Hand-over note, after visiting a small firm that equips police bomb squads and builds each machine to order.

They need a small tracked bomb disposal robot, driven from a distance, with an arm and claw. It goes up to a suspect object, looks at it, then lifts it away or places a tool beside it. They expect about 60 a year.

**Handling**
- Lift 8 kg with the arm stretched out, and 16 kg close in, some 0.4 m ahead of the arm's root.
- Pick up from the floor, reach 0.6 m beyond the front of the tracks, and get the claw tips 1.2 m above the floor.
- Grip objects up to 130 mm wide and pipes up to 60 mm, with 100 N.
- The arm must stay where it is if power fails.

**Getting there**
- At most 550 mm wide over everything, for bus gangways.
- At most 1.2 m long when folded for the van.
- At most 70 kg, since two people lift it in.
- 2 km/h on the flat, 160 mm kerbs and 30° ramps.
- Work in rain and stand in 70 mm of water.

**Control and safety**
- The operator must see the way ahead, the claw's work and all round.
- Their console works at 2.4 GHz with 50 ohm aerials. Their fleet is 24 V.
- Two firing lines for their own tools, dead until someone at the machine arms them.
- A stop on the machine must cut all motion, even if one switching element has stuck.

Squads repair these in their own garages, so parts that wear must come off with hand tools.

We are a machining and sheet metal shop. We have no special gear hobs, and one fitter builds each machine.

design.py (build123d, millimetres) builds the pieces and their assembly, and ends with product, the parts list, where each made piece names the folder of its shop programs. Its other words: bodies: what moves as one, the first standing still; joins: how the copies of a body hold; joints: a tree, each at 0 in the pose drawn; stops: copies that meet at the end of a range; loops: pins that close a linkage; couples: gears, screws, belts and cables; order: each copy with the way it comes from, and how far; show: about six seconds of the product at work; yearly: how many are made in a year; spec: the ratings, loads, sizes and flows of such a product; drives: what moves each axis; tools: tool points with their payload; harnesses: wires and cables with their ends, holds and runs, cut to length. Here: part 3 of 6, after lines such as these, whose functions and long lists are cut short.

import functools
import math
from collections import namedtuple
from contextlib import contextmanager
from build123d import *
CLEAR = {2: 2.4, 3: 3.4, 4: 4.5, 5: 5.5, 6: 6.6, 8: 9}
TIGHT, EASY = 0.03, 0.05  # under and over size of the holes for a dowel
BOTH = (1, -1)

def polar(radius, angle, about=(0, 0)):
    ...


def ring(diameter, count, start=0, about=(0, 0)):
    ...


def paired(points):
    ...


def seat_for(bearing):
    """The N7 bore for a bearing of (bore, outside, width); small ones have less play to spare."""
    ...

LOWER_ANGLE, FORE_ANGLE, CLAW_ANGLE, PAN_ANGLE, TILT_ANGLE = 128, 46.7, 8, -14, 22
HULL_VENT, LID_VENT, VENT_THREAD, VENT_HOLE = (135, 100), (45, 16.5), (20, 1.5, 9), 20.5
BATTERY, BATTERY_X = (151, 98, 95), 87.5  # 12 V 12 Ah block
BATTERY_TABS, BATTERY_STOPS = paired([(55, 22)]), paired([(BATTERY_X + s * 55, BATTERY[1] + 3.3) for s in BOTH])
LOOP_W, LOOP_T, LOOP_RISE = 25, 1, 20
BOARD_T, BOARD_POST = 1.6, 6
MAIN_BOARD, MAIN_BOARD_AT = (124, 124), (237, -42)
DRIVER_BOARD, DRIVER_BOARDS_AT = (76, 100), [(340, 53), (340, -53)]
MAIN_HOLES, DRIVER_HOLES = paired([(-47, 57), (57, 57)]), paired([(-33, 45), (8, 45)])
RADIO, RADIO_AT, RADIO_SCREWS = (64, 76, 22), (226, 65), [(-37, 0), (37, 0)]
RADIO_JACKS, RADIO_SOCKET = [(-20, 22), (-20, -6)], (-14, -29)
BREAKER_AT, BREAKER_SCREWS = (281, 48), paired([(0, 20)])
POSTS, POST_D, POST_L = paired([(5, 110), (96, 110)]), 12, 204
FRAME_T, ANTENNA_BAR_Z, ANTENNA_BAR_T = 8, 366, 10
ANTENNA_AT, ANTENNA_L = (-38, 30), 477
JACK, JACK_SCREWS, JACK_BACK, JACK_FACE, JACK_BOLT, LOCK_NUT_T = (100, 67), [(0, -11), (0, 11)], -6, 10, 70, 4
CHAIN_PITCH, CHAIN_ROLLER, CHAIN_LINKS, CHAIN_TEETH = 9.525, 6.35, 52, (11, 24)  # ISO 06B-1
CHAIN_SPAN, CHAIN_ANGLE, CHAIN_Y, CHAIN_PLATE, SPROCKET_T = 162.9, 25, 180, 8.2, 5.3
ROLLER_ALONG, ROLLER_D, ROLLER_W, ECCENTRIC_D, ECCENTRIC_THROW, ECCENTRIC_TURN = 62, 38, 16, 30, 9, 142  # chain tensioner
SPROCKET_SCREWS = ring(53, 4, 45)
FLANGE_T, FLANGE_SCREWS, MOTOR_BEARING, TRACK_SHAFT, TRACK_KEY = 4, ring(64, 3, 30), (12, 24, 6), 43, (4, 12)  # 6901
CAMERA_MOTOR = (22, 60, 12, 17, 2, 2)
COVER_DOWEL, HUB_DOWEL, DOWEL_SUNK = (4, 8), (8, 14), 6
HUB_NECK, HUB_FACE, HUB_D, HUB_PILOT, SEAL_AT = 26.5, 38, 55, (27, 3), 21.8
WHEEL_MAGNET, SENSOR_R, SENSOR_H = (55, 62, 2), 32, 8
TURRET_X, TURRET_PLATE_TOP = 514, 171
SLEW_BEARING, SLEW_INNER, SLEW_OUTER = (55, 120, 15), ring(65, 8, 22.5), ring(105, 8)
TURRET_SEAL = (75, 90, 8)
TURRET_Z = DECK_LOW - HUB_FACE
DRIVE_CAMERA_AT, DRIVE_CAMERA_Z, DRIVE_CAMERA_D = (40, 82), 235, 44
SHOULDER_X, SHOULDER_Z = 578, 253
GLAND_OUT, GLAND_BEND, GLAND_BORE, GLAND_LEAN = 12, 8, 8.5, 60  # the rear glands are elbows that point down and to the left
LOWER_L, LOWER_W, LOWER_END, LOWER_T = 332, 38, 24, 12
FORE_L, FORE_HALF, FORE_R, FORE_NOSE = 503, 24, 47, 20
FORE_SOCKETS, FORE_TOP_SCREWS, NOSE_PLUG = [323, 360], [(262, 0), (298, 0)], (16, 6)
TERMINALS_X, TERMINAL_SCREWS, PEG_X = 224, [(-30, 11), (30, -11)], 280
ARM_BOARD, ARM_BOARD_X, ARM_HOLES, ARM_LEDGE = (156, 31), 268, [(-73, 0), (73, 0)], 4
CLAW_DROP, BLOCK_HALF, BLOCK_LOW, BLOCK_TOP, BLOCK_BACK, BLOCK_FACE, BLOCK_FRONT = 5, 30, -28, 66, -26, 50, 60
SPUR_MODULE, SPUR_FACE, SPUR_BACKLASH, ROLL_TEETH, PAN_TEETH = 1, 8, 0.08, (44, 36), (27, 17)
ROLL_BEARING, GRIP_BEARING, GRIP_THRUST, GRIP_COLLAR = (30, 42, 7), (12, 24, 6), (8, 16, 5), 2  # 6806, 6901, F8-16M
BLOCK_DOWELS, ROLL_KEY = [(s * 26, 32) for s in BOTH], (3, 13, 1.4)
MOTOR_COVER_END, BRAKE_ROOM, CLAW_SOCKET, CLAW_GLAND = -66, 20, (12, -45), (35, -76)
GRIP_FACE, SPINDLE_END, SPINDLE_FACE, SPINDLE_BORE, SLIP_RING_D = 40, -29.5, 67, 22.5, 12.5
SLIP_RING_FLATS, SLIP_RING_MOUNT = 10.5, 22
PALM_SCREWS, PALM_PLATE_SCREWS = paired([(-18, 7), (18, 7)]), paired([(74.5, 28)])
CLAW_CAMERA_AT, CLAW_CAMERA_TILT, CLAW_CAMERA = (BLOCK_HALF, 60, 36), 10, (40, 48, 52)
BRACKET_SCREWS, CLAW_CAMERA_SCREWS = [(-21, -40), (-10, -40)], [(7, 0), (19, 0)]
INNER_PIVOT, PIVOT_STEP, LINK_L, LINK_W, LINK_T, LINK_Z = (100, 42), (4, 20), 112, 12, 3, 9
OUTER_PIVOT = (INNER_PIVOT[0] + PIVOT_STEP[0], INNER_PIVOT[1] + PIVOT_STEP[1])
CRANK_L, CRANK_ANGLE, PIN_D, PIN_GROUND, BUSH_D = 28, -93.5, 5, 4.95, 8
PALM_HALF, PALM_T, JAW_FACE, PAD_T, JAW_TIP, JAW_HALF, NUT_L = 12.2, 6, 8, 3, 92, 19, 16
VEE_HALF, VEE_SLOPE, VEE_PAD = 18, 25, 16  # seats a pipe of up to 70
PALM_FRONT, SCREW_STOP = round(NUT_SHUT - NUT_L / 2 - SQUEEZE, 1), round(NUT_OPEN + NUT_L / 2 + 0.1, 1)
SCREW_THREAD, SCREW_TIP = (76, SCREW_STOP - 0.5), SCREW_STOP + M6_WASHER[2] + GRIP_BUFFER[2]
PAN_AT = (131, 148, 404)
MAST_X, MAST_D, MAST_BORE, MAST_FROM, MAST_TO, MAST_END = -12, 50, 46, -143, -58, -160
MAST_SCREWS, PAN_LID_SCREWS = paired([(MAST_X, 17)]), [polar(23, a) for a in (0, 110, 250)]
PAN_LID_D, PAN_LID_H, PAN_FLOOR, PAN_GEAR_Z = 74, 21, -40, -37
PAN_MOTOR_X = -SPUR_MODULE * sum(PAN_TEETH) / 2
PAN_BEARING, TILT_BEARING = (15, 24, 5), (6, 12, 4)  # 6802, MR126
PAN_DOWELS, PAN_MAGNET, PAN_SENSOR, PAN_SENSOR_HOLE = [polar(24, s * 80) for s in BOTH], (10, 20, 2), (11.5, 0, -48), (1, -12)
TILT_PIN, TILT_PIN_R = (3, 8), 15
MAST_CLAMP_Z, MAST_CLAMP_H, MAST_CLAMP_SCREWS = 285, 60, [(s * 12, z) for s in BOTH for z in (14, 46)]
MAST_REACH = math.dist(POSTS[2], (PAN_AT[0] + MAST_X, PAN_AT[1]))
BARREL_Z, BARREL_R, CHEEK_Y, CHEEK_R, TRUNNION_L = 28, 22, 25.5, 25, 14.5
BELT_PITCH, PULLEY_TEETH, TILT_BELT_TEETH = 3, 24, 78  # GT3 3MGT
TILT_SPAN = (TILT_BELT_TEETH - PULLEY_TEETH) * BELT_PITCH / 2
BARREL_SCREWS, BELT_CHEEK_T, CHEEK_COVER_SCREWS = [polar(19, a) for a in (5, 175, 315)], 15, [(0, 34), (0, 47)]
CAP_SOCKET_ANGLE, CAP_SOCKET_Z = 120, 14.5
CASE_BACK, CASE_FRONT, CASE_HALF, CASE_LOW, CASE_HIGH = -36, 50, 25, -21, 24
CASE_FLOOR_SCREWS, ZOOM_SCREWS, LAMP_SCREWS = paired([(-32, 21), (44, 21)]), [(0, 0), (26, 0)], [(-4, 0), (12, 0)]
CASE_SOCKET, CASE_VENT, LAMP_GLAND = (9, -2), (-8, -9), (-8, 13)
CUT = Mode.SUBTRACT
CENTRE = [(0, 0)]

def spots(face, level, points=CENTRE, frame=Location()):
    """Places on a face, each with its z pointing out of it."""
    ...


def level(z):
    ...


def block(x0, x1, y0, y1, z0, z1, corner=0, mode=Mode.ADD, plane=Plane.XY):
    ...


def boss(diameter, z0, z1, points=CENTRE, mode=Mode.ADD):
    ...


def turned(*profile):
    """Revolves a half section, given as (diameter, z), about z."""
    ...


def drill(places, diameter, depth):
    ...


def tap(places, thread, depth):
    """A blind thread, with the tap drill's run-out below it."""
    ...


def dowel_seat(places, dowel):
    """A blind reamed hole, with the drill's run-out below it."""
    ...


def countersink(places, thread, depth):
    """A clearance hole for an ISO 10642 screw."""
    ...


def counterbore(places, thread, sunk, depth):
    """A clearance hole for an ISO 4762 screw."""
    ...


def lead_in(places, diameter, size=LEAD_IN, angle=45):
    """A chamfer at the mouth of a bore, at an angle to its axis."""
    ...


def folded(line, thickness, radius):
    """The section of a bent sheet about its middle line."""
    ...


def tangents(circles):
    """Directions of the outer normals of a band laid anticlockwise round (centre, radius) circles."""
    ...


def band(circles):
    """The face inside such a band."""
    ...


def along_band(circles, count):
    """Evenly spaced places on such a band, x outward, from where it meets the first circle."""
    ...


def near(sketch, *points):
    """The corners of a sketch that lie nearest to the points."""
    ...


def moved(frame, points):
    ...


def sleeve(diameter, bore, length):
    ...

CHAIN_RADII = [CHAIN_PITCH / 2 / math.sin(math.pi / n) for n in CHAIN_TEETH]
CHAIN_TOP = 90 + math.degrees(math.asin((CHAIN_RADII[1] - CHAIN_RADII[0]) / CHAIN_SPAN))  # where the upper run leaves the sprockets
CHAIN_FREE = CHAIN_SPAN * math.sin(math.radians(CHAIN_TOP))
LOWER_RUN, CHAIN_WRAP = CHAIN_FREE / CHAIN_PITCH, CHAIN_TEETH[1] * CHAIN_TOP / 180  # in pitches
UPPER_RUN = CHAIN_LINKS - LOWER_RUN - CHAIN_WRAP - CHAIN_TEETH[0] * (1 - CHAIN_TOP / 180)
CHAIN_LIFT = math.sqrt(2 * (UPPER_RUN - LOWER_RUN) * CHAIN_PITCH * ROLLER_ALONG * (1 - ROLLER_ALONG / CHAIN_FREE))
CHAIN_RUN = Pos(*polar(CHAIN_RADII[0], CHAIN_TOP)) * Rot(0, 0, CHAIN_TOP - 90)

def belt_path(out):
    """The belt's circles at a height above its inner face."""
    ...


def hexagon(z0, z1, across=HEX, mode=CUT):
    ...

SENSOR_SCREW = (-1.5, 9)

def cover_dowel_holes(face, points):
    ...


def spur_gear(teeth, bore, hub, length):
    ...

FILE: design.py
# Spur gears: teeth, bore, hub, length
ROLL_GEAR, ROLL_PINION = (ROLL_TEETH[0], ROLL_BEARING[0], 39, 15), (ROLL_TEETH[1], 8.04, 16, 15.7)
PAN_GEAR, PAN_PINION = (PAN_TEETH[0], PAN_BEARING[0], 23, 15), (PAN_TEETH[1], 4.1, 12, 15.7)
SET_SCREW_Z, PINION_SLOT = 11.5, 6.1


def make_roll_gear():
    with BuildPart() as gear:
        add(spur_gear(*ROLL_GEAR))
        drill(spots("+X", ROLL_GEAR[2] / 2, [(0, SET_SCREW_Z)]), 4, 7)
    return gear.part


def make_roll_pinion():
    with BuildPart() as gear:
        add(spur_gear(*ROLL_PINION))
        block(0, 4 + ROLL_KEY[2], -ROLL_KEY[0] / 2, ROLL_KEY[0] / 2, 0, 20, mode=CUT)
    return gear.part


def grip_screw_blank():
    """Its collar lies between the radial bearing and the thrust bearing that takes the grip."""
    head, seat, collar = GRIP_FACE + 6, GRIP_BEARING[0], SPINDLE_FACE + GRIP_COLLAR
    with BuildPart() as screw:
        turned((0, head), (seat - 1, head), (seat, head + 0.5), (seat, SPINDLE_FACE), (15, SPINDLE_FACE), (15, collar), (8, collar), (8, SCREW_THREAD[1]),
               (7, SCREW_STOP), (6.3, SCREW_STOP), (6.3, SCREW_TIP), (0, SCREW_TIP))
    return screw.part


def make_grip_screw():
    with BuildPart() as screw:
        add(grip_screw_blank())
        block(-7, 7, -2.05, 2.05, GRIP_FACE, GRIP_FACE + 14, mode=CUT)  # slot for the motor shaft's flats
        tap(spots("+Z", SCREW_TIP), 4, 10)
    return screw.part


def make_grip_nut():
    with BuildPart() as nut:
        block(-NUT_L / 2, NUT_L / 2, -20, 20, 0.1 - LINK_Z, LINK_Z - 0.1)
        block(-NUT_L / 2, NUT_L / 2, -7, 7, 0.1 - PALM_HALF, PALM_HALF - 0.1)
        with BuildSketch():  # forks for the crank pins
            with Locations(*paired([(0, 20)])):
                SlotCenterToCenter(13, PIN_D + 0.1, rotation=90)
        extrude(amount=LINK_Z, both=True, mode=CUT)
        drill(spots("+X", NUT_L / 2), 8, NUT_L)
    return nut.part


def make_palm_block():
    with BuildPart() as palm:
        block(-34, 34, -PALM_HALF, PALM_HALF, SPINDLE_FACE, PALM_FRONT)
        boss(GRIP_BEARING[1] - 4, SPINDLE_FACE, SPINDLE_FACE + GRIP_THRUST[2] + 0.5, mode=CUT)
        boss(GRIP_THRUST[1] + 0.1, SPINDLE_FACE, SPINDLE_FACE + GRIP_COLLAR + GRIP_THRUST[2] + EASY, mode=CUT)
        boss(9, SPINDLE_FACE, PALM_FRONT, mode=CUT)
        counterbore(spots("+Z", PALM_FRONT, PALM_SCREWS), 4, PALM_FRONT - SPINDLE_FACE - 10, 20)
        drill(spots("+Y", PALM_HALF, [(y, x) for x, y in PALM_PLATE_SCREWS]), 4, 2 * PALM_HALF)
    return palm.part


def make_palm_plate():
    x, y = OUTER_PIVOT
    side = [(SPINDLE_FACE, 36), (x - 5, y + 8), (x + 8, y + 8), (x + 8, 22), (x + 15, 12)]
    with BuildPart() as plate:
        with BuildSketch() as outline:
            Polygon(*[(px, -py) for px, py in side], *side[::-1], align=None)
            fillet(outline.vertices(), 5)
            with Locations(*paired([(93, 22)])):
                RectangleRounded(18, 20, 4, mode=CUT)
        extrude(amount=PALM_T)
        boss(PIN_D, 0, PALM_T, paired([INNER_PIVOT, OUTER_PIVOT]), CUT)
        countersink(spots("+Z", PALM_T, PALM_PLATE_SCREWS), 4, PALM_T)
    return plate.part


def finger_link(crank):
    pin = polar(CRANK_L, CRANK_ANGLE)
    with BuildPart() as link:
        with BuildSketch():
            SlotCenterPoint((LINK_L / 2, 0), (LINK_L, 0), LINK_W)
            Circle(7.5)
            if crank:
                add(band([((0, 0), 7.5), (pin, 5.5), ((14, 0), 5.5)]))
        extrude(amount=LINK_T / 2, both=True)
        boss(BUSH_D, -LINK_T, LINK_T, mode=CUT)
        boss(PIN_D, -LINK_T, LINK_T, [(LINK_L, 0)], CUT)
        if crank:
            boss(PIN_D - TIGHT, -LINK_T, LINK_T, [pin], CUT)
    return link.part


def make_inner_link():
    return finger_link(True)


def make_outer_link():
    return finger_link(False)


def make_link_bush():
    end, seat = LINK_Z + LINK_T, BUSH_D + 0.04
    with BuildPart() as bush:
        turned((PIN_D, -end), (seat - 0.6, -end), (seat, 0.3 - end), (seat, -LINK_Z), (11, -LINK_Z), (11, LINK_Z), (seat, LINK_Z), (seat, end - 0.3),
               (seat - 0.6, end), (PIN_D, end))
    return bush.part


def pivot_pin(grip, d=PIN_GROUND):
    """A ground pin with a groove for a DIN 6799 clip of 4 at each end."""
    half = grip / 2
    end = [(d, half + 0.1), (4, half + 0.1), (4, half + 0.85), (d, half + 0.85), (d, half + 2.2), (d - 0.6, half + 2.5), (0, half + 2.5)]
    with BuildPart() as pin:
        turned(*[(across, -z) for across, z in end[::-1]], *end)
    return pin.part


PALM_GRIP, JAW_GRIP = 2 * (PALM_HALF + PALM_T), 2 * (LINK_Z + LINK_T)


def make_palm_pin():
    return pivot_pin(PALM_GRIP)


def make_jaw_pin():
    return pivot_pin(JAW_GRIP)


VEE_ROOT = (JAW_TIP / 2, VEE_HALF * math.tan(math.radians(VEE_SLOPE)) - JAW_FACE)
VEE_FLANKS = [Pos(JAW_TIP / 2 + s * VEE_HALF, -JAW_FACE) * Rot(0, 0, -s * VEE_SLOPE) * Pos(-s * VEE_PAD / 2, 0) for s in BOTH]


def make_jaw():
    with BuildPart() as jaw:
        with BuildSketch() as outline:
            Polygon((-8, -JAW_FACE), (JAW_TIP / 2 - VEE_HALF, -JAW_FACE), VEE_ROOT, (JAW_TIP / 2 + VEE_HALF, -JAW_FACE), (JAW_TIP, -JAW_FACE), (JAW_TIP, -2),
                    (52, 5), (20, 27), (-1, 27), align=None)
            fillet(near(outline, (-8, -JAW_FACE), (-1, 27), (20, 27), (52, 5)), 6)
            fillet(near(outline, VEE_ROOT), 8.2)
        extrude(amount=JAW_HALF, both=True)
        for z0, z1 in ((LINK_Z - 0.1, JAW_HALF), (-JAW_HALF, 0.1 - LINK_Z)):  # tongue between the links
            block(-20, 14, -20, 40, z0, z1, mode=CUT)
        block(28, JAW_TIP, -4.5, 4.5, -30, -2.5, 3.5, CUT, Plane.XZ)  # groove in the back
        block(62, JAW_TIP + 5, -4.5, 4.5, -30, 4.5, 3.5, CUT, Plane.XZ)
        boss(PIN_D, -LINK_Z, LINK_Z, [(0, 0), PIVOT_STEP], CUT)
    return jaw.part


def jaw_pad(x0, x1):
    with BuildPart() as pad:
        block(x0, x1, 1 - JAW_HALF, JAW_HALF - 1, 0, PAD_T, 2)
    return pad.part


def make_jaw_pad():
    return jaw_pad(JAW_TIP / 2 + VEE_HALF + 0.5, JAW_TIP - 1)


def make_vee_pad():
    return jaw_pad(-VEE_PAD / 2, VEE_PAD / 2)


def make_claw_camera_bracket():
    back = -CLAW_CAMERA[2] / 2
    with BuildPart() as bracket:
        block(-27, 6, back - 24, back, 0, 26, 3, plane=Plane.YZ)
        counterbore(spots("+X", 26, BRACKET_SCREWS), 4, 18, 26)
        counterbore(spots("-Z", back - 24, CLAW_CAMERA_SCREWS), 3, 17, 24)
    return bracket.part


# ---------------------------------------------------------------- camera post and head
def make_mast_clamp():
    with BuildPart() as clamp:
        block(0.5, MAST_REACH - 19, -18, 18, 0, MAST_CLAMP_H)
        boss(MAST_D, 0, MAST_CLAMP_H, [(MAST_REACH, 0)], CUT)
        boss(POST_D, 0, MAST_CLAMP_H, mode=CUT)
        tap(spots("-X", 0.5, MAST_CLAMP_SCREWS), 5, 12)
    return clamp.part


def make_mast_clamp_cap():
    with BuildPart() as cap:
        block(-10, -0.5, -18, 18, 0, MAST_CLAMP_H)
        boss(POST_D, 0, MAST_CLAMP_H, mode=CUT)
        counterbore(spots("-X", -10, MAST_CLAMP_SCREWS), 5, 4, 10)
    return cap.part


def make_mast_tube():
    return sleeve(MAST_D, MAST_BORE, MAST_TO - MAST_FROM)


def mast_cap_blank():
    high = MAST_FROM - MAST_END
    with BuildPart() as cap:
        turned((12, 0), (MAST_D - 1, 0), (MAST_D, 0.5), (MAST_D, high - 0.5), (MAST_D - 1, high), (MAST_BORE - 0.3, high), (MAST_BORE - 0.3, high + 2.5),
               (MAST_BORE - 1.3, high + 3), (20, high + 3), (20, 7), (12, 7))
    return cap.part


def make_mast_cap():
    with BuildPart() as cap:
        add(mast_cap_blank())
        counterbore(spots("-Z", 0, [(0, y) for _, y in MAST_SCREWS]), 4, 7, 21)
    return cap.part

def make_pan_housing():
    motor = [(PAN_MOTOR_X, 0)]
    with BuildPart() as housing:
        extrude(level(MAST_TO) * band([((0, 0), 30), ((MAST_X, 0), MAST_D / 2)]), amount=-PAN_LID_H - MAST_TO)
        boss(MAST_BORE - 0.3, MAST_TO - 3, MAST_TO, [(MAST_X, 0)])
        extrude(level(PAN_FLOOR) * band([((0, 0), 17), (motor[0], 11.5)]), amount=30, mode=CUT)  # gear chamber
        boss(CAMERA_MOTOR[0] + 0.5, MAST_TO - 3, PAN_FLOOR - 3, motor, CUT)
        boss(CAMERA_MOTOR[2] + 0.1, MAST_TO - 3, PAN_FLOOR, motor + CENTRE, CUT)
        boss(CLEAR[2], PAN_FLOOR - 3, PAN_FLOOR, ring(CAMERA_MOTOR[3], 2, 90, motor[0]), CUT)
        tap(spots("+Z", -PAN_LID_H, PAN_LID_SCREWS), 3, 7)
        dowel_seat(spots("+Z", -PAN_LID_H, PAN_DOWELS), COVER_DOWEL)
        block(-3, 16, -16, 14.5, PAN_SENSOR[2], 0, 3.2, CUT)  # the angle sensor's pocket
        tap(spots("+Z", 0, [SENSOR_SCREW], Pos(*PAN_SENSOR)), 3, 5)
        boss(5, MAST_TO - 3, PAN_FLOOR, [PAN_SENSOR_HOLE], CUT)
        tap(spots("-Z", MAST_TO - 3, MAST_SCREWS), 4, 10)
    return housing.part


def pan_lid_blank():
    seat, neck, width = seat_for(PAN_BEARING), PAN_BEARING[1] - 3, PAN_BEARING[2]
    with BuildPart() as lid:
        turned((seat, -PAN_LID_H), (PAN_LID_D - 1, -PAN_LID_H), (PAN_LID_D, 0.5 - PAN_LID_H), (PAN_LID_D, -1.5), (PAN_LID_D - 3, 0), (seat, 0), (seat, -width),
               (neck, -width), (neck, width - PAN_LID_H), (seat, width - PAN_LID_H))
        lead_in(spots("+Z", 0) + spots("-Z", -PAN_LID_H), seat)
    return lid.part


def make_pan_lid():
    with BuildPart() as lid:
        add(pan_lid_blank())
        counterbore(spots("+Z", 0, PAN_LID_SCREWS), 3, 15, PAN_LID_H)
        cover_dowel_holes(-PAN_LID_H, PAN_DOWELS)
    return lid.part


def pan_spindle_blank():
    seat = PAN_BEARING[0]
    with BuildPart() as spindle:
        turned((10, PAN_GEAR_Z), (seat - 1, PAN_GEAR_Z), (seat, PAN_GEAR_Z + 0.5), (seat, 0), (17.5, 0), (17.5, 1), (seat + 0.04, 1), (seat + 0.04, 9.5),
               (seat - 1, 10), (10, 10))
    return spindle.part


def make_pan_spindle():
    with BuildPart() as spindle:
        add(pan_spindle_blank())
        block(6.5, 9, -9, 9, PAN_GEAR_Z + 8, PAN_GEAR_Z + 15, mode=CUT)  # flat for the gear's set screw
    return spindle.part


def make_pan_gear():
    with BuildPart() as gear:
        add(spur_gear(*PAN_GEAR))
        drill(spots("+X", PAN_GEAR[2] / 2, [(0, SET_SCREW_Z)]), 4, 7)
    return gear.part


def make_pan_pinion():
    with BuildPart() as gear:
        add(spur_gear(*PAN_PINION))
        block(-PINION_SLOT / 2, PINION_SLOT / 2, -PAN_PINION[1] / 2, PAN_PINION[1] / 2, 0, 20, mode=CUT)  # takes the shaft's flats
    return gear.part


def make_tilt_barrel():
    """z is the motor's axis, y points up."""
    with BuildPart() as barrel:
        with BuildSketch():
            Circle(BARREL_R)
            Polygon((-12, 1 - BARREL_Z), (12, 1 - BARREL_Z), polar(BARREL_R, -25), polar(BARREL_R, 205), align=None)
            Circle(16, mode=CUT)
        extrude(amount=CHEEK_Y, both=True)
        boss(CLEAR[3], -CHEEK_Y, CHEEK_Y, BARREL_SCREWS, CUT)
        drill(spots("-Y", 1 - BARREL_Z), PAN_BEARING[0], 16)
    return barrel.part


CHEEK_AXES = [(0, 0), (0, TILT_SPAN)]


def make_belt_cheek():
    """z = 0 is the inner face; the belt runs in the pocket on the other side."""
    with BuildPart() as cheek:
        extrude(band([(p, CHEEK_R) for p in CHEEK_AXES]), amount=-BELT_CHEEK_T)
        with BuildSketch(level(-5)):
            add(band([(p, 14.5) for p in CHEEK_AXES]))
            add(band([(p, 4) for p in CHEEK_COVER_SCREWS]), mode=CUT)
        extrude(amount=-BELT_CHEEK_T, mode=CUT)
        boss(CAMERA_MOTOR[2] + 0.1, -5, 0, mode=CUT)
        boss(seat_for(TILT_BEARING), -TILT_BEARING[2], 0, CHEEK_AXES[1:], CUT)
        boss(9.5, -5, 0, CHEEK_AXES[1:], CUT)
        counterbore(spots("-Z", -5, ring(CAMERA_MOTOR[3], 2)), 2, 2, 5)
        counterbore(spots("-Z", -BELT_CHEEK_T, BARREL_SCREWS), 3, 12, BELT_CHEEK_T)
        tap(spots("-Z", -BELT_CHEEK_T, CHEEK_COVER_SCREWS), 3, 7)
    return cheek.part


def make_cheek_cover():
    with BuildPart() as cover:
        extrude(band([(p, CHEEK_R) for p in CHEEK_AXES]), amount=2)
        boss(CLEAR[3], 0, 2, CHEEK_COVER_SCREWS, CUT)
    return cover.part


CAP_SOCKET = Rot(0, 0, CAP_SOCKET_ANGLE) * spots("+X", BARREL_R - 1, [(0, CAP_SOCKET_Z)])[0]


def make_cap_cheek():
    with BuildPart() as cheek:
        extrude(band([(p, CHEEK_R) for p in CHEEK_AXES]), amount=7)
        with BuildSketch():  # cap over the motor's end, with a flat for the socket
            Circle(BARREL_R)
            with Locations(Rot(0, 0, CAP_SOCKET_ANGLE) * Pos(BARREL_R + 4, 0)):
                Rectangle(10, 30, mode=CUT)
        extrude(amount=23)
        boss(32, 0, 20.5, mode=CUT)
        boss(seat_for(TILT_BEARING), 0, TILT_BEARING[2], CHEEK_AXES[1:], CUT)
        boss(9.5, 0, 5, CHEEK_AXES[1:], CUT)
        with BuildSketch():  # the tilt homes against an end of this groove, 2 degrees past its range
            with BuildLine(mode=Mode.PRIVATE) as travel:
                CenterArc(CHEEK_AXES[1], TILT_PIN_R, 0, 180)
            SlotArc(travel.edge(), TILT_PIN[0] + 1)
        extrude(amount=3.5, mode=CUT)
        tap(spots("-Z", 0, BARREL_SCREWS), 3, 7)
        drill([CAP_SOCKET], 8, 8)
    return cheek.part


def make_camera_case():
    with BuildPart() as case:
        block(CASE_BACK, CASE_FRONT, -CASE_HALF, CASE_HALF, CASE_LOW, CASE_HIGH, 2)
        block(CASE_BACK + 5, CASE_FRONT - 7, 5 - CASE_HALF, CASE_HALF - 5, CASE_LOW, CASE_HIGH - 3, 5.5, CUT)
        block(-19, 19, -17, 20, CASE_FRONT - 2, CASE_FRONT, 4, CUT, Plane.YZ)  # seat of the window
        drill(spots("+X", CASE_FRONT), 28, 8)
        drill(spots("+Y", CASE_HALF) + spots("-Y", -CASE_HALF), 9, 5)
        drill(spots("-Y", -CASE_HALF, [(0, TILT_PIN_R)]), TILT_PIN[0] - TIGHT, 5)
        drill(spots("-X", CASE_BACK, [CASE_SOCKET, LAMP_GLAND]), 8, 6)
        drill(spots("-X", CASE_BACK, [CASE_VENT]), 12, 6)
        boss(CLEAR[3], CASE_HIGH - 3, CASE_HIGH, LAMP_SCREWS, CUT)
        tap(spots("-Z", CASE_LOW, CASE_FLOOR_SCREWS), 3, 6.5)
    return case.part


def make_camera_floor():
    with BuildPart() as floor:
        block(CASE_BACK, CASE_FRONT, -CASE_HALF, CASE_HALF, 0, 3, 2)
        boss(CLEAR[3], 0, 3, CASE_FLOOR_SCREWS + ZOOM_SCREWS, CUT)
    return floor.part


def make_camera_window():
    with BuildPart() as window:
        block(-18.8, 18.8, -16.8, 19.8, 0, 2, 4)
    return window.part


def trunnion(length):
    """z = 0 is the camera case's side."""
    with BuildPart() as pin:
        turned((0, -5), (8.4, -5), (9.04, -4.6), (9.04, 0), (7.6, 0), (7.6, 0.5), (6, 0.5), (6, length - 0.4), (5.2, length), (0, length))
    return pin.part


def make_idle_trunnion():
    return trunnion(4.5)


def make_drive_trunnion():
    with BuildPart() as pin:
        add(trunnion(TRUNNION_L))
        for y0, y1 in ((2, 4), (-4, -2)):
            block(-4, 4, y0, y1, 6, 15, mode=CUT)
    return pin.part


# ---------------------------------------------------------------- boards
def bare_board(size, holes, pegs=()):
    with BuildPart() as board:
        block(-size[0] / 2, size[0] / 2, -size[1] / 2, size[1] / 2, 0, BOARD_T)
        boss(3.2, 0, BOARD_T, holes, CUT)
        if pegs:
            boss(3, 0, BOARD_T, pegs, CUT)
    return board.part


def make_main_board():
    return bare_board(MAIN_BOARD, MAIN_HOLES, moved(Pos(*MAIN_PLUGS["J14"][1]), MEGA_FIT_PEGS))


def make_driver_board():
    return bare_board(DRIVER_BOARD, DRIVER_HOLES)


def make_arm_board():
    return bare_board(ARM_BOARD, ARM_HOLES)


MEGA_FIT_PEGS = [(-5.17, -6.03), (10.87, -6.03)]  # Molex 76829, from pin 1
# Connectors: kind, place of pin 1, nets from pin 1 on
MAIN_PLUGS = {
    "J1": ("XT60", (30, 56), "GND +BAT"),
    "J2": ("XT30", (48, -5), "GND +LEFT"),
    "J3": ("XT30", (40, -26), "GND +RIGHT"),
    "J4": ("JST PH", (52, -19.5), "GND BUS_A BUS_B"),
    "J5": ("JST PH", (40, -44), "GND BUS_A BUS_B"),
    "J6": ("Micro-Fit", (-36, 32), "+12V BUS_A VIDEO_CLAW VIDEO_GND BUS_B VIDEO_AIM"),
    "J7": ("Micro-Fit", (-34, 54), "TOOL_1 TOOL_2 RETURN_1 RETURN_2"),
    "J8": ("JST PHD", (2, 56), "PAN_P PAN_N TILT_P TILT_N +5V GND PAN_A PAN_B TILT_A TILT_B +12V VIDEO_MAST ZOOM LAMP PAN_ANGLE VIDEO_GND"),
    "J9": ("JST PH", (20, -44), "+12V VIDEO_GND VIDEO_LEFT VIDEO_RIGHT"),
    "J10": ("JST PH", (-30, -54), "+STOP COIL +5V PERMIT"),
    "J11": ("JST PH", (-47, 26, 90), "+RADIO GND RADIO_TX RADIO_RX VIDEO"),
    "J12": ("XT30", (-36, 18), "GND +ARM"),
    "J13": ("Micro-Fit", (-2, 12), "+FIRE ARMED"),
    "J14": ("Mega-Fit", (20, 9), "GND CHARGER - +PACK"),
}
DRIVER_PLUGS = {
    "J1": ("XT30", (-32, -2.5, 90), "GND +DRIVE"),
    "J2": ("JST PH", (-32, -34, 90), "GND BUS_A BUS_B"),
    "J3": ("Mini-Fit", (21, 30), "TRACK_P +BRAKE TRACK_N TRACK_BRAKE"),
    "J4": ("Mini-Fit", (21, -24), "JOINT_P +BRAKE JOINT_N JOINT_BRAKE"),
    "J5": ("JST PH", (18, 44), "+5V GND TRACK_A TRACK_B"),
    "J6": ("JST PH", (18, -44), "+5V GND JOINT_A JOINT_B ANGLE"),
}
ARM_PLUGS = {
    "J1": ("Micro-Fit", (-64, 11), MAIN_PLUGS["J6"][2]),
    "J2": ("Micro-Fit", (-63, -0.5), "+BRAKE ELBOW_A +5V ELBOW_N ELBOW_BRAKE ELBOW_B GND ELBOW_P"),
    "J3": ("Micro-Fit", (54, -0.5), "WRIST_N +5V WRIST_A +BRAKE WRIST_P GND WRIST_B WRIST_BRAKE"),
    "J4": ("JST PHD", (56, 11), "ROLL_P ROLL_N GRIP_P GRIP_N +5V GND ROLL_A ROLL_B +12V VIDEO_CLAW VIDEO_GND +BRAKE ROLL_BRAKE -"),
    "J5": ("JST PH", (-66, -11), "+5V GND ELBOW_ANGLE"),
    "J6": ("JST PH", (62, -11), "+5V GND WRIST_ANGLE"),
    "J7": ("JST EH", (26.5, 12), "+12V VIDEO_GND VIDEO_AIM"),  # a series of its own, so that a sensor's 5 V plug doesn't fit
    "J8": ("XT30", (-48, 11), MAIN_PLUGS["J12"][2]),
}


# ---------------------------------------------------------------- bought parts
CAP, BUTTON, SUNK, GRUB, BOLT = "ISO4762", "ISO7380", "ISO10642", "ISO4026", "ISO4017"
SCREW_WORDS = {CAP: "Cap screw", BUTTON: "Button screw", SUNK: "Countersunk screw", GRUB: "Set screw", BOLT: "Hexagon bolt"}


def make_screw(kind, d, length):
    shank = [(0, -length), (0.8 * d, -length), (d, 0.1 * d - length)]
    with BuildPart() as screw:
        if kind == CAP:
            head, top = {2: 3.8, 3: 5.5, 4: 7, 5: 8.5, 6: 10, 8: 13}[d], d
            turned(*shank, (d, 0), (head, 0), (head, 0.9 * d), (head - 0.2 * d, d), (0, d))
        elif kind == BUTTON:
            head, top = {3: 5.7, 4: 7.6, 5: 9.5, 6: 10.5, 8: 14}[d], 0.55 * d
            turned(*shank, (d, 0), (0, 0))
            with BuildSketch(Plane.XZ):
                with BuildLine():
                    Polyline((0.36 * d, top), (0, top), (0, 0), (head / 2, 0), (head / 2, 0.08 * d))
                    RadiusArc((head / 2, 0.08 * d), (0.36 * d, top), -d)
                make_face()
            revolve(axis=Axis.Z)
        elif kind == SUNK:
            top = 0
            turned(*shank, (d, -0.62 * d), (2.24 * d, 0), (0, 0))
        else:
            top = 0
            turned(*shank, (d, 0), (0, 0))
        if kind == BOLT:
            hexagon(0, *{5: (3.5, 8), 8: (5.3, 13)}[d], Mode.ADD)
        else:
            hexagon(top - 0.45 * d, top, {CAP: 0.8, GRUB: 0.5}.get(kind, 0.62) * d)
    return screw.part


def make_knob_screw(length):
    with BuildPart() as screw:
        turned((0, -length), (5, -length), (5, 0), (11, 0), (11, 5), (23, 6), (23, 11), (20, 12), (0, 12))
        boss(7, 5, 12, ring(26, 6), CUT)
    return screw.part


def make_lock_nut():
    with BuildPart() as nut:
        hexagon(0, LOCK_NUT_T, 13, Mode.ADD)
        boss(8, 0, LOCK_NUT_T, mode=CUT)
    return nut.part


def make_ring(bore, outside, thick, gap=0):
    """A washer, shim or magnet; with a gap, a retaining ring."""
    with BuildPart() as washer:
        boss(outside, 0, thick)
        if bore:
            boss(bore, 0, thick, mode=CUT)
        if gap:
            block(-outside, 0, -gap / 2, gap / 2, 0, thick, mode=CUT)
    return washer.part


BONDED_SEALS = {4: (4.5, 7, 1), 6: (6.7, 11, 1), 8: (8.7, 14, 1)}  # steel ring and rubber lip drawn as one, as tightened


def make_o_ring(bore, cord):
    with BuildPart() as seal:
        Torus((bore + cord) / 2, cord / 2)
    return seal.part


def make_turret_seal():
    shaft, bore, width = TURRET_SEAL
    with BuildPart() as seal:
        turned((bore - 3, 0), (bore - 0.6, 0), (bore + 0.08, 1), (bore + 0.08, width), (shaft + 1, width), (shaft + 1, 4.5), (shaft - 0.5, 3), (shaft + 1.5, 1.5),
               (shaft + 4, 1.5), (shaft + 4, width - 1.5), (bore - 3, width - 1.5))
    return seal.part


def make_bearing_ring(size, outer):
    """The row of balls is drawn as a ridge on the inner ring."""
    bore, outside, width = size
    split, ridge, edge = bore + 0.3 * (outside - bore), bore + 0.5 * (outside - bore), outside if outer else bore
    play, ease = 0.06 * outer, -0.6 if outer else 0.6
    with BuildPart() as race:
        turned((edge + ease, 0), (edge, 0.3), (edge, width - 0.3), (edge + ease, width), (split + play, width), (split + play, 0.7 * width),
               (ridge + play, width / 2), (split + play, 0.3 * width), (split + play, 0))
    return race.part


def make_needle_bearing(size):
    """Cup and needles are drawn as one ring."""
    return make_ring(size[0] + 0.04, *size[1:])


def make_thrust_race(size, housing):
    """From the shaft's shoulder along z; the cage is drawn with the shaft's washer."""
    bore, outside, width = size
    with BuildPart() as race:
        boss(outside, width - 1, width) if housing else boss(outside - 0.2, 0, width - 1.02)
        boss(bore + 0.2 * housing, 0, width, mode=CUT)
    return race.part


def make_slew_ring(outer):
    bore, outside, width = SLEW_BEARING
    edge, ease, play = (outside, -1, 0.1) if outer else (bore, 1, 0)
    with BuildPart() as race:
        turned((edge + ease, 0), (edge, 0.5), (edge, width - 0.5), (edge + ease, width), (85 + play, width), (85 + play, 11.7), (93.4 + play, 7.5),
               (85 + play, 3.3), (85 + play, 0))
        if outer:
            counterbore(spots("-Z", 0, SLEW_OUTER), 5, 5.4, width)
        else:
            boss(5, 0, width, SLEW_INNER, CUT)
    return race.part


def make_gearmotor(motor, shaft):
    d, length, spigot, circle, count, thread = motor
    with BuildPart() as case:
        turned((0, -length), (0.9 * d, -length), (0.9 * d, -0.88 * length), (d - 0.4, -0.88 * length), (d - 0.4, -0.42 * length), (d, -0.42 * length), (d, 0),
               (spigot, 0), (spigot, 1.5), (0, 1.5))
        drill(spots("+Z", 0, ring(circle, count)), thread, 2.4 * thread)
        boss(shaft + 0.05, -10, 1.5, mode=CUT)
        boss(shaft + 2.1, -10.05, -6.95, mode=CUT)
    return case.part


def make_motor_shaft(d, length, key=None, loose_key=False):
    """With a key of (width, length), or else with two flats."""
    with BuildPart() as shaft:
        boss(d, -10, length)
        boss(d + 2, -10, -7)
        if loose_key:
            block(d / 2 - 0.6 * key[0], d, -key[0] / 2, key[0] / 2, length - 1 - key[1], length - 1, mode=CUT)
        elif key:
            block(0, d / 2 + 0.4 * key[0], -key[0] / 2, key[0] / 2, length - 1 - key[1], length - 1)
        else:
            for y0, y1 in ((2, 4), (-4, -2)):
                block(-4, 4, y0, y1, 5.5, length, mode=CUT)
    return shaft.part


def make_sprocket_key():
    side, length = TRACK_KEY
    with BuildPart() as key:
        block(6 - 0.6 * side, 6 + 0.4 * side, -side / 2, side / 2, TRACK_SHAFT - 1 - length, TRACK_SHAFT - 1)
    return key.part


DRIVE_TURN = tangents(belt_path(0))[-1]


def make_drive_chain():
    far, pins = (CHAIN_SPAN, 0), []
    for s in range(CHAIN_LINKS):
        along, lower = CHAIN_FREE * s / UPPER_RUN, s - UPPER_RUN - CHAIN_WRAP
        if s < UPPER_RUN:
            pins += moved(CHAIN_RUN, [(along, CHAIN_LIFT * min(along / ROLLER_ALONG, (CHAIN_FREE - along) / (CHAIN_FREE - ROLLER_ALONG)))])
        elif lower < 0:
            pins.append(polar(CHAIN_RADII[1], CHAIN_TOP - (s - UPPER_RUN) * 360 / CHAIN_TEETH[1], far))
        elif lower < LOWER_RUN:
            pins.append(polar(lower * CHAIN_PITCH, -CHAIN_TOP - 90, polar(CHAIN_RADII[1], -CHAIN_TOP, far)))
        else:
            pins.append(polar(CHAIN_RADII[0], -CHAIN_TOP - (lower - LOWER_RUN) * 360 / CHAIN_TEETH[0]))
    links = [Pos((p[0] + q[0]) / 2, (p[1] + q[1]) / 2) * Rot(0, 0, math.degrees(math.atan2(q[1] - p[1], q[0] - p[0]))) for p, q in zip(pins, pins[1:] + pins[:1])]
    with BuildPart() as chain:
        boss(CHAIN_ROLLER, -4.2, 4.2, pins)
        for first, z in ((0, 3.55), (1, 4.85)):  # inner and outer plates
            with BuildSketch(level(z), level(-z)):
                with Locations(*links[first::2]):
                    SlotCenterToCenter(CHAIN_PITCH, CHAIN_PLATE - 0.4 * first)
            extrude(amount=0.65, both=True)
    return chain.part


def sprocket_outline(k, turn):
    radius, seat = CHAIN_RADII[k], 0.51 * CHAIN_ROLLER
    gap = band([((0, 0), seat), ((6, 0), seat + 2.6)])
    with BuildSketch() as teeth:
        Circle(radius + 1.9)
        with PolarLocations(radius, CHAIN_TEETH[k], turn):
            add(gap, mode=CUT)
    return teeth.sketch


def make_motor_sprocket():
    with BuildPart() as sprocket:
        extrude(sprocket_outline(0, 0), amount=SPROCKET_T / 2, both=True)
        boss(22, 0, 14)
        boss(12, -3, 14, mode=CUT)
        block(0, 7.8, -2, 2, -3, 14, mode=CUT)
        drill(spots("-X", -11, [(0, 10)]), 4, 7)
    return sprocket.part


def make_wheel_sprocket():
    with BuildPart() as sprocket:
        extrude(sprocket_outline(1, CHAIN_ANGLE + CHAIN_TOP + UPPER_RUN * 360 / CHAIN_TEETH[1] - DRIVE_TURN), amount=SPROCKET_T / 2, both=True)
        boss(44, -3, 3, mode=CUT)
        boss(CLEAR[4], -3, 3, SPROCKET_SCREWS, CUT)
    return sprocket.part


PULLEY_R = PULLEY_TEETH * BELT_PITCH / (2 * math.pi)


def make_tilt_pulley():
    with BuildPart() as pulley:
        boss(2 * PULLEY_R - 0.76, 1, 8)
        boss(2, 1, 8, ring(2 * PULLEY_R - 1.3, PULLEY_TEETH), CUT)
        boss(26, 0, 1)
        boss(26, 8, 9)
        with BuildSketch():
            Circle(3)
            Rectangle(8, 4, mode=Mode.INTERSECT)
        extrude(amount=9, mode=CUT)
    return pulley.part


def make_tilt_belt():
    with BuildPart() as belt:
        with BuildSketch():
            add(band([(p, PULLEY_R + 0.85) for p in CHEEK_AXES]))
            add(band([(p, PULLEY_R - 0.38) for p in CHEEK_AXES]), mode=CUT)
            with Locations(*[p * Pos(-0.65, 0) for p in along_band([(p, PULLEY_R) for p in CHEEK_AXES], TILT_BELT_TEETH)]):
                Circle(0.9)
        extrude(amount=3, both=True)
    return belt.part


# Circular connectors: panel thread, hexagon, coupling thread, nut diameter and length, body diameter and length
M8, M12, M17, SMA = (8, 11, 8, 10.5, 8, 9.5, 18), (12, 16, 12, 15, 15, 15, 36), (16, 21, 17, 21, 17, 21, 58), (8, 11, 6.4, 8.5, 10, 6.5, 32)
M12L = (12, 16, 12, 17, 15, 18, 36)  # power, coded L


def make_socket(size):
    thread, flats, coupling, _, nut, *_ = size
    with BuildPart() as socket:
        boss(thread, -4, 0)
        hexagon(0, 2.5, flats, Mode.ADD)
        boss(coupling, 2.5, nut)
    return socket.part


def make_plug_nut(size):
    _, _, coupling, outside, length, *_ = size
    with BuildPart() as nut:
        turned((coupling, 2.5), (outside, 2.5), (outside, 0.5 * length), (outside - 1, 0.55 * length), (outside, 0.6 * length), (outside, length + 2),
               (outside - 2, length + 3), (0, length + 3), (0, length), (coupling, length))
    return nut.part


def plug_tail(size, angled):
    """Where the cable leaves a plug, with z along it."""
    *_, nut, d, length = size
    return spots("+X", length, [(0, nut + 3 + 0.6 * d)])[0] if angled else Pos(0, 0, nut + 3 + length)


def make_plug_body(size, angled):
    *_, nut, d, length = size
    with BuildPart() as body:
        if angled:
            boss(d, nut + 3, nut + 3 + 1.15 * d)
            fillet(body.edges().sort_by(Axis.Z)[-1], 0.15 * d)
        with Locations(plug_tail(size, angled)):
            Cone(0.48 * d, 0.34 * d, length, align=(Align.CENTER, Align.CENTER, Align.MAX))
            with Locations(*[(0, 0, -k * length / 9) for k in (1, 2, 3)]):  # ribs of the boot
                Cylinder(0.42 * d, length / 18)
    return body.part


def make_dust_cap():
    with BuildPart() as cap:
        turned((12, 6), (16, 6), (16, 16), (14, 17), (0, 17), (0, 15), (12, 15))
    return cap.part


def make_gland(thread, cable):
    with BuildPart() as gland:
        turned((0, -4), (thread, -4), (thread, 0), (thread + 1, 0), (thread + 1, 8), (cable + 2, 11), (0, 11))
        hexagon(0, 5, thread + 3, Mode.ADD)
        boss(cable, -4, 11, mode=CUT)
    return gland.part


GLAND_CAP = spots("+X", GLAND_BEND + 4, [(0, GLAND_OUT)])[0]


def make_angled_gland(thread, cable):
    neck, cap = GLAND_OUT - GLAND_BEND, make_gland(thread, cable)
    with BuildPart() as gland:
        boss(thread, -4, neck)
        hexagon(0, 3, thread + 3, Mode.ADD)
        boss(GLAND_BORE, -4, neck, mode=CUT)
        with BuildSketch(level(neck)):
            Circle(thread / 2)
            Circle(GLAND_BORE / 2, mode=CUT)
        revolve(axis=Axis((GLAND_BEND, 0, neck), (0, 1, 0)), revolution_arc=90)
        add(GLAND_CAP * cap)
    return gland.part


def make_filler_plug():
    with BuildPart() as plug:
        turned((0, -5), (8, -5), (8, 0), (19, 0), (19, 6), (16, 8), (0, 8))
        hexagon(4, 8, 5)
    return plug.part


def make_nose_plug():
    with BuildPart() as plug:
        boss(NOSE_PLUG[0], -NOSE_PLUG[1], 0)
        hexagon(-4, 0, 8)
    return plug.part


def make_vent_plug():
    with BuildPart() as plug:
        turned((0, -4), (12, -4), (12, 0), (14, 0), (14, 12), (17, 12), (17, 16), (15, 17), (0, 17))
        hexagon(0, 4, 15, Mode.ADD)
    return plug.part


def make_battery_vent():
    """Its hood opens toward +x, which is turned down."""
    thread, _, length = VENT_THREAD
    with BuildPart() as vent:  # without its baffles
        turned((16, -length), (thread, -length), (thread, 0), (26, 0), (26, 9), (24, 10), (0, 10), (0, 8.8), (23.6, 8.8), (23.6, 1), (16, 1))
        block(0, 13, -13, 13, 1, 8.8, mode=CUT)
    return vent.part


def make_vent_nut():
    with BuildPart() as nut:
        hexagon(0, 5, 24, Mode.ADD)
        boss(VENT_THREAD[0], 0, 5, mode=CUT)
    return nut.part


def make_plunger_body():
    with BuildPart() as body:
        turned((0, -10), (8, -10), (8, 0), (9, 0), (9, 14), (0, 14))
        hexagon(14, 19, 10, Mode.ADD)
        boss(4.05, -10, 19, mode=CUT)
    return body.part


def make_plunger_pin():
    """Its pull ring hangs toward +x."""
    with BuildPart() as pin:
        turned((0, -19), (3, -19), (4, -18), (4, 19), (6, 19), (6, 25), (0, 25))
        with Locations((8.5, 0, 22.5)):
            Torus(8.5, 0.9)
    return pin.part


def make_tie_mount():
    with BuildPart() as mount:
        block(-9.5, 9.5, -9.5, 9.5, 0, 1.5, 1.5)
        block(-4, 4, -3, 3, 1.5, 4.5)
        block(-2, 2, -3, 3, 1.5, 3.2, mode=CUT)
    return mount.part


def make_cable_clip():
    with BuildPart() as clip:
        block(-4, 4, -5, 8, 0, 1.5)
        block(5.5, 12.5, 0, 7, -4, 4, 2.5, plane=Plane.YZ)
        drill(spots("+X", 4, [(9, 3.5)]), 4, 8)
        boss(CLEAR[4], 0, 2, mode=CUT)
    return clip.part


def make_antenna():
    with BuildPart() as antenna:
        turned((0, -16), (7, -16), (7, -ANTENNA_BAR_T), (12, -ANTENNA_BAR_T), (12, 0), (17, 0), (17, 6), (19, 7), (19, 90), (17.5, 94), (17.5, ANTENNA_L - 2),
               (14, ANTENNA_L), (0, ANTENNA_L))
    return antenna.part


def make_battery():
    length, width, high = BATTERY
    with BuildPart() as battery:
        block(-length / 2, length / 2, -width / 2, width / 2, 0, high, 3)
        chamfer(battery.edges().group_by(Axis.Z)[-1], 1.5)
        for x, y in BATTERY_TABS:  # 6.3 mm tabs
            block(x - 9, x - 8, y - 3.15, y + 3.15, high, high + 5)
            block(x - 9, x, y - 3.15, y + 3.15, high + 4.2, high + 5)
    return battery.part


def make_lifting_loop():
    end, top = BATTERY[0] / 2 + LOOP_T / 2, BATTERY[2]
    half = [(end, top - 50), (end, top + 3), (end / 2, top + LOOP_RISE)]
    with BuildPart() as loop:
        with BuildSketch(Plane.XZ):
            add(folded(half + [(-x, z) for x, z in half[::-1]], LOOP_T, LOOP_T))
        extrude(amount=LOOP_W / 2, both=True)
    return loop.part


def make_radio():
    length, width, high = RADIO
    with BuildPart() as radio:
        block(-length / 2, length / 2, -width / 2, width / 2, 0, high, 3)
        block(-length / 2 - 10, length / 2 + 10, -8, 8, 0, 3, 3)
        boss(CLEAR[3], 0, 3, RADIO_SCREWS, CUT)
        boss(6.3, high, high + 7, RADIO_JACKS)  # SMA jacks
        x, y = RADIO_SOCKET
        block(x - 6.1, x + 6.1, y - 2.4, y + 2.4, high - 5, high, mode=CUT)  # JST PH socket
    return radio.part


def make_breaker():
    with BuildPart() as breaker:
        block(-9, 9, -15, 15, 0, 18, 2)
        block(-6, 6, -25, 25, 0, 3, 3)
        for y in (-7, 7):
            block(-3.15, 3.15, y - 0.4, y + 0.4, 18, 26)
        boss(CLEAR[3], 0, 3, BREAKER_SCREWS, CUT)
    return breaker.part


SWITCH_TABS = [(0, -5.5), (0, 5.5), (0, 0)]  # battery, run, charge


def make_main_switch():
    with BuildPart() as switch:
        turned((0, -26), (15, -26), (15, -8), (16, -8), (16, 0), (24, 0), (24, 4), (20, 7), (0, 7))
        block(-12, 12, -3, 3, 7, 16, 2)
        for x, y in SWITCH_TABS:
            block(x - 3.15, x + 3.15, y - 0.4, y + 0.4, -34, -26)
    return switch.part


def make_arming_switch():
    with BuildPart() as switch:
        turned((0, -26), (15, -26), (15, -8), (16, -8), (16, 0), (20, 0), (20, 3), (17, 5), (0, 5))
        block(-4, 4, -1, 1, 0, 5, mode=CUT)  # keyhole
        for y in (-4, 4):
            block(-1.4, 1.4, y - 0.25, y + 0.25, -31, -26)
    return switch.part


def make_stop_button():
    with BuildPart() as button:
        turned((0, -26), (15, -26), (15, -8), (16, -8), (16, 0), (20, 0), (20, 4), (13, 4), (13, 8), (26, 8), (26, 12), (19, 15), (0, 15))
        with Locations((0, 0, -28.5)), PolarLocations(4, 4):
            Box(0.5, 2.8, 5)
    return button.part


def make_board_post():
    with BuildPart() as post:
        hexagon(0, BOARD_POST, 5.5, Mode.ADD)
        boss(3, -4, 0)
        drill(spots("+Z", BOARD_POST), 3, 5.2)
    return post.part


def make_hall_sensor():
    with BuildPart() as sensor:
        block(-4.5, 3.5, -6, 5, 0, SENSOR_H, 1)
        block(-4.5, 3.5, 0, 13, 0, 2.5, 1)
        boss(CLEAR[3], 0, 3, [SENSOR_SCREW], CUT)
    return sensor.part


def make_slip_ring_stator():
    with BuildPart() as stator:
        boss(SLIP_RING_D, MOTOR_COVER_END + 2, SPINDLE_END - 1)
        drill(spots("+Z", SPINDLE_END - 1), 6.05, 15)
        with Locations(*[(s * (SLIP_RING_FLATS / 2 + 1), 0, MOTOR_COVER_END + 2) for s in BOTH]):
            Box(2, SLIP_RING_D, 8, mode=CUT)
    return stator.part


def make_slip_ring_rotor():
    with BuildPart() as rotor:
        boss(SPINDLE_BORE + 0.08, SPINDLE_END, SPINDLE_END + 4)
        boss(6, SPINDLE_END - 16, SPINDLE_END)
    return rotor.part


def make_drive_camera():
    d = DRIVE_CAMERA_D
    with BuildPart() as camera:
        turned((0, -38), (22, -38), (d - 2, -23), (d - 2, 12), (d, 12), (d, 21), (d - 2, 22), (32, 22), (32, 18), (0, 18))
        block(-11, 11, -d / 2, 0, -14, 12)
        drill(spots("-Y", -d / 2), 5, 10)
        drill(spots("-Z", -38), 8, 5)
    return camera.part


def case_screws(places):
    """The sunk heads of a unit's own screws."""
    drill(places, 4.6, 1.5)
    with Locations(*[place * Pos(0, 0, -0.9) for place in places]):
        Cylinder(1.9, 1.2)
    drill(places, 1.5, 1.2)


def make_claw_camera():
    wide, high, length = CLAW_CAMERA
    with BuildPart() as camera:
        block(0.5, wide, -high / 2, high / 2, -length / 2, length / 2, 3)
        fillet(camera.edges().group_by(Axis.Z)[0], 1.5)
        case_screws(spots("-Z", -length / 2, paired([(6, 18), (wide - 5.5, 18)])))
        block(0.5, wide, high / 2 - 3, high / 2, 0, length / 2 + 6)  # rain hood
        drill(spots("+Z", length / 2, [(wide / 2, 3)]), 32, 4)
        drill(spots("+Z", length / 2, [(wide / 2 + s * 13, -18) for s in BOTH]), 6, 2)  # two lamps
        drill(spots("-Z", -length / 2, CLAW_CAMERA_SCREWS), 3, 7)
    return camera.part


def make_zoom_camera():
    with BuildPart() as camera:
        block(-8, 36, -17, 17, CASE_LOW, 16, 2)
        with Locations(spots("+X", 38)[0]):
            Cylinder(14, 8)
        drill(spots("-Z", CASE_LOW, ZOOM_SCREWS), 3, 7)
    return camera.part


LAMP_Z, LAMP_BACK, LAMP_FRONT, LAMP_EYES = 21, -18, 24, [(s * 11, 21) for s in BOTH]


def make_lamp():
    with BuildPart() as lamp:
        block(-24, 24, LAMP_Z - 16, LAMP_Z + 16, LAMP_BACK, LAMP_FRONT, 14, plane=Plane.YZ)
        chamfer(lamp.faces().filter_by(Axis.X).edges(), 1)
        block(LAMP_BACK + 6, LAMP_FRONT - 5, -9, 9, 0, 6, 2)
        drill(spots("+X", LAMP_FRONT, LAMP_EYES), 20, 5)
        case_screws(spots("-X", LAMP_BACK, [(s * 16, LAMP_Z) for s in BOTH]))
        drill(spots("-Z", 0, LAMP_SCREWS), 3, 7)
    return lamp.part


TERMINAL_KEYS, TAG_X, TAG_PITCH = [(x, 0) for x in (-21, -8, 8, 21)], -7, 5


def make_tool_terminals():
    with BuildPart() as strip:
        block(-36, 36, -16.5, 16.5, -9, 0, 2)
        counterbore(spots("-Z", -9, TERMINAL_SCREWS), 3, 5, 9)
        drill(spots("-Z", -9, [(x, -11) for x, _ in TERMINAL_KEYS]), 3.5, 5)
        add(make_terminal_keys(), mode=CUT)
        with Locations((TAG_X + 1.4, 0, 3.5)), GridLocations(0, TAG_PITCH, 1, len(TERMINAL_KEYS)):
            Box(2.8, 0.5, 7)
    return strip.part


def make_terminal_keys():
    with BuildPart() as keys:
        block(-26, 26, -2, 8, -7, -5)
        for x, _ in TERMINAL_KEYS:
            block(x - 5, x + 5, -6, 10, -17, -6, 1.5)
    return keys.part


# ---------------------------------------------------------------- frames
HERE = Location()
SIDE = Location(Plane.XZ)  # x forward, y up, z to the robot's right
TURRET = Pos(TURRET_X, 0, TURRET_Z) * Rot(0, 0, 180)
SHOULDER = SIDE * Pos(SHOULDER_X, SHOULDER_Z)
LOWER = SHOULDER * Rot(0, 0, LOWER_ANGLE)
FORE = LOWER * Pos(LOWER_L, 0) * Rot(0, 0, FORE_ANGLE - LOWER_ANGLE)
WRIST = FORE * Pos(FORE_L, 0) * Rot(0, 0, CLAW_ANGLE - FORE_ANGLE)
FINGERS = WRIST * Pos(0, -CLAW_DROP, -HUB_FACE - BLOCK_HALF) * Rot(-90, 0, 0)
CLAW = FINGERS * Location(Plane.YZ)
MAST = Pos(*PAN_AT)
PAN = MAST * Rot(0, 0, PAN_ANGLE)
BARREL = PAN * Pos(0, 0, BARREL_Z) * SIDE
TILT = PAN * Pos(0, 0, BARREL_Z + TILT_SPAN) * Rot(0, TILT_ANGLE, 0)
WORM_SETS = {"turret": TURRET, "shoulder": SHOULDER * Rot(0, 0, 180), "elbow": FORE, "wrist": FORE * Pos(FORE_L, 0) * Rot(0, 180, 0)}
DRIVE_CAMERAS = [Pos(TURRET_X + x, y, DRIVE_CAMERA_Z) * Location(Plane.YZ) for x, y in paired([DRIVE_CAMERA_AT])]
OVER = Rot(180, 0, 0)
UP, DOWN = [0, 0, 1], [0, 0, -1]


def point(frame, *at):
    return [round(v, 4) for v in (frame * Pos(*(at or (0, 0, 0)))).position]


def way(frame, *toward):
    return [round(v, 6) for v in ((frame * Pos(*(toward or UP))).position - frame.position).normalized()]


def spin(angle):
    return Rot(0, 0, angle)

# ---------------------------------------------------------------- assembly: each copy with its place, its body and its way in
# Every screw, gland and panel socket goes in with medium threadlocker. Machined covers, the terminals and dowel holes are bedded in non-setting sealant,
# and gears and the grip screw run in grease. These films aren't drawn
places, bodies, fasteners = {}, {"hull": []}, {}
joins, joints, stops, couples, loops, drives = [], [], [], [], [], []
order = [[]]


def copy_of(piece, place, body):
    places.setdefault(piece, []).append(place)
    bodies.setdefault(body, []).append(f"{piece}-{len(places[piece])}")
    return bodies[body][-1]


def step(names, coming, travel, **more):
    order[-1].append({"put": names, **more} if "path" in more or "in_place" in more else {"put": names, "from": coming, "travel": travel, **more})


def put(piece, place, body, coming=None, travel=60, **more):
    """One copy; it comes along its own z unless told otherwise."""
    name = copy_of(piece, place, body)
    step([name], coming or way(place), travel, **more)
    return name


def put_all(piece, where, body, coming=None, travel=60, **more):
    names = [copy_of(piece, place, body) for place in where]
    step(names, coming or way(where[0]), travel, **more)
    return names


def fasten(kind, thread, length, where, body, **more):
    piece = f"{SCREW_WORDS[kind]} M{thread}x{length}"
    fasteners[piece] = (kind, thread, length)
    return put_all(piece, where, body, travel=length + 25, **more)


def fasten_sealed(thread, length, where, **more):
    """Screws that pass through the hull's wall, each on a bonded seal."""
    put_all(f"Bonded seal M{thread}", where, "hull", **more)
    fasten(BUTTON, thread, length, [place * Pos(0, 0, BONDED_SEALS[thread][2]) for place in where], "hull", **more)


@contextmanager
def built_aside(name, coming, travel=120, **more):
    order.append([])
    yield
    steps = order.pop()
    order[-1].append({"group": name, "steps": steps})
    step(["@" + name], coming, travel, **more)


def join(kind, first, *others):
    joins.extend([first, other, kind] for other in others)


def fit_dowels(piece, where, holder, body):
    join("press", holder, *put_all(piece, [place * Pos(0, 0, -DOWEL_SUNK) for place in where], body, travel=20))


def bearing(piece, place, housing, fixed, turning, coming=None):
    """Presses a bearing into its housing, and gives its inner ring."""
    # Journals are k5, and are drawn at the bearing's bore
    outer, inner = copy_of(piece + " outer ring", place, fixed), copy_of(piece + " inner ring", place, turning)
    step([outer, inner], coming or way(place), 70)
    join("press", outer, housing)
    return inner


def thrust_bearing(piece, place, fixed, turning, coming):
    step([copy_of(piece + " housing washer", place, fixed), copy_of(piece + " shaft washer", place, turning)], coming, 80)


def hinge(name, on, moves, frame, span=None):
    joints.append({"name": name, "type": "hinge", "on": on, "moves": moves, "at": point(frame), "axis": way(frame), **({"range": span} if span else {})})


def gearmotor(piece, place, fixed, turning, turn=0):
    pair = [copy_of(piece, place, fixed), copy_of(piece + " shaft", place * spin(turn), turning)]
    step(pair, way(place, *DOWN), 90)
    return pair


def drive(joint, motor, rated, peak, speed, **more):
    drives.append({"joint": joint, "by": motor, "rated": rated, "peak": peak, "speed": speed, **more})
    motors[joint] = motor[0]


def place_of(name):
    piece, _, number = name.rpartition("-")
    return places[piece][int(number) - 1]


motors, sensors, sockets, plugs, glands = {}, {}, {}, {}, {}


def fit_socket(name, size, place, body):
    sockets[name] = put(size + " socket", place, body, travel=30)


def facing(place, toward):
    """The place, spun so that its x points toward a direction."""
    x, y = [Vector(toward).dot(Vector(way(place, *axis))) for axis in ((1, 0, 0), (0, 1, 0))]
    return place * spin(math.degrees(math.atan2(y, x)))


def fit_vent(place, wall):
    put("Battery vent", facing(place, DOWN), "hull", travel=20)
    put("Vent nut", spots("-Z", -wall, frame=place)[0], "hull", travel=20)


def fit_gland(name, place, body):
    glands[name] = put("Small gland", place, body, travel=20)


def fit_plug(name, piece, body, toward=None, travel=18):
    """Plugs into the socket of that name; an angled plug is turned toward a direction."""
    place, size = place_of(sockets[name]), piece.split()[0]
    if toward:
        place = facing(place, toward)
    nut, plugs[name] = copy_of(size + " plug nut", place, body), copy_of(piece, place, body)
    step([nut, plugs[name]], way(place), travel)
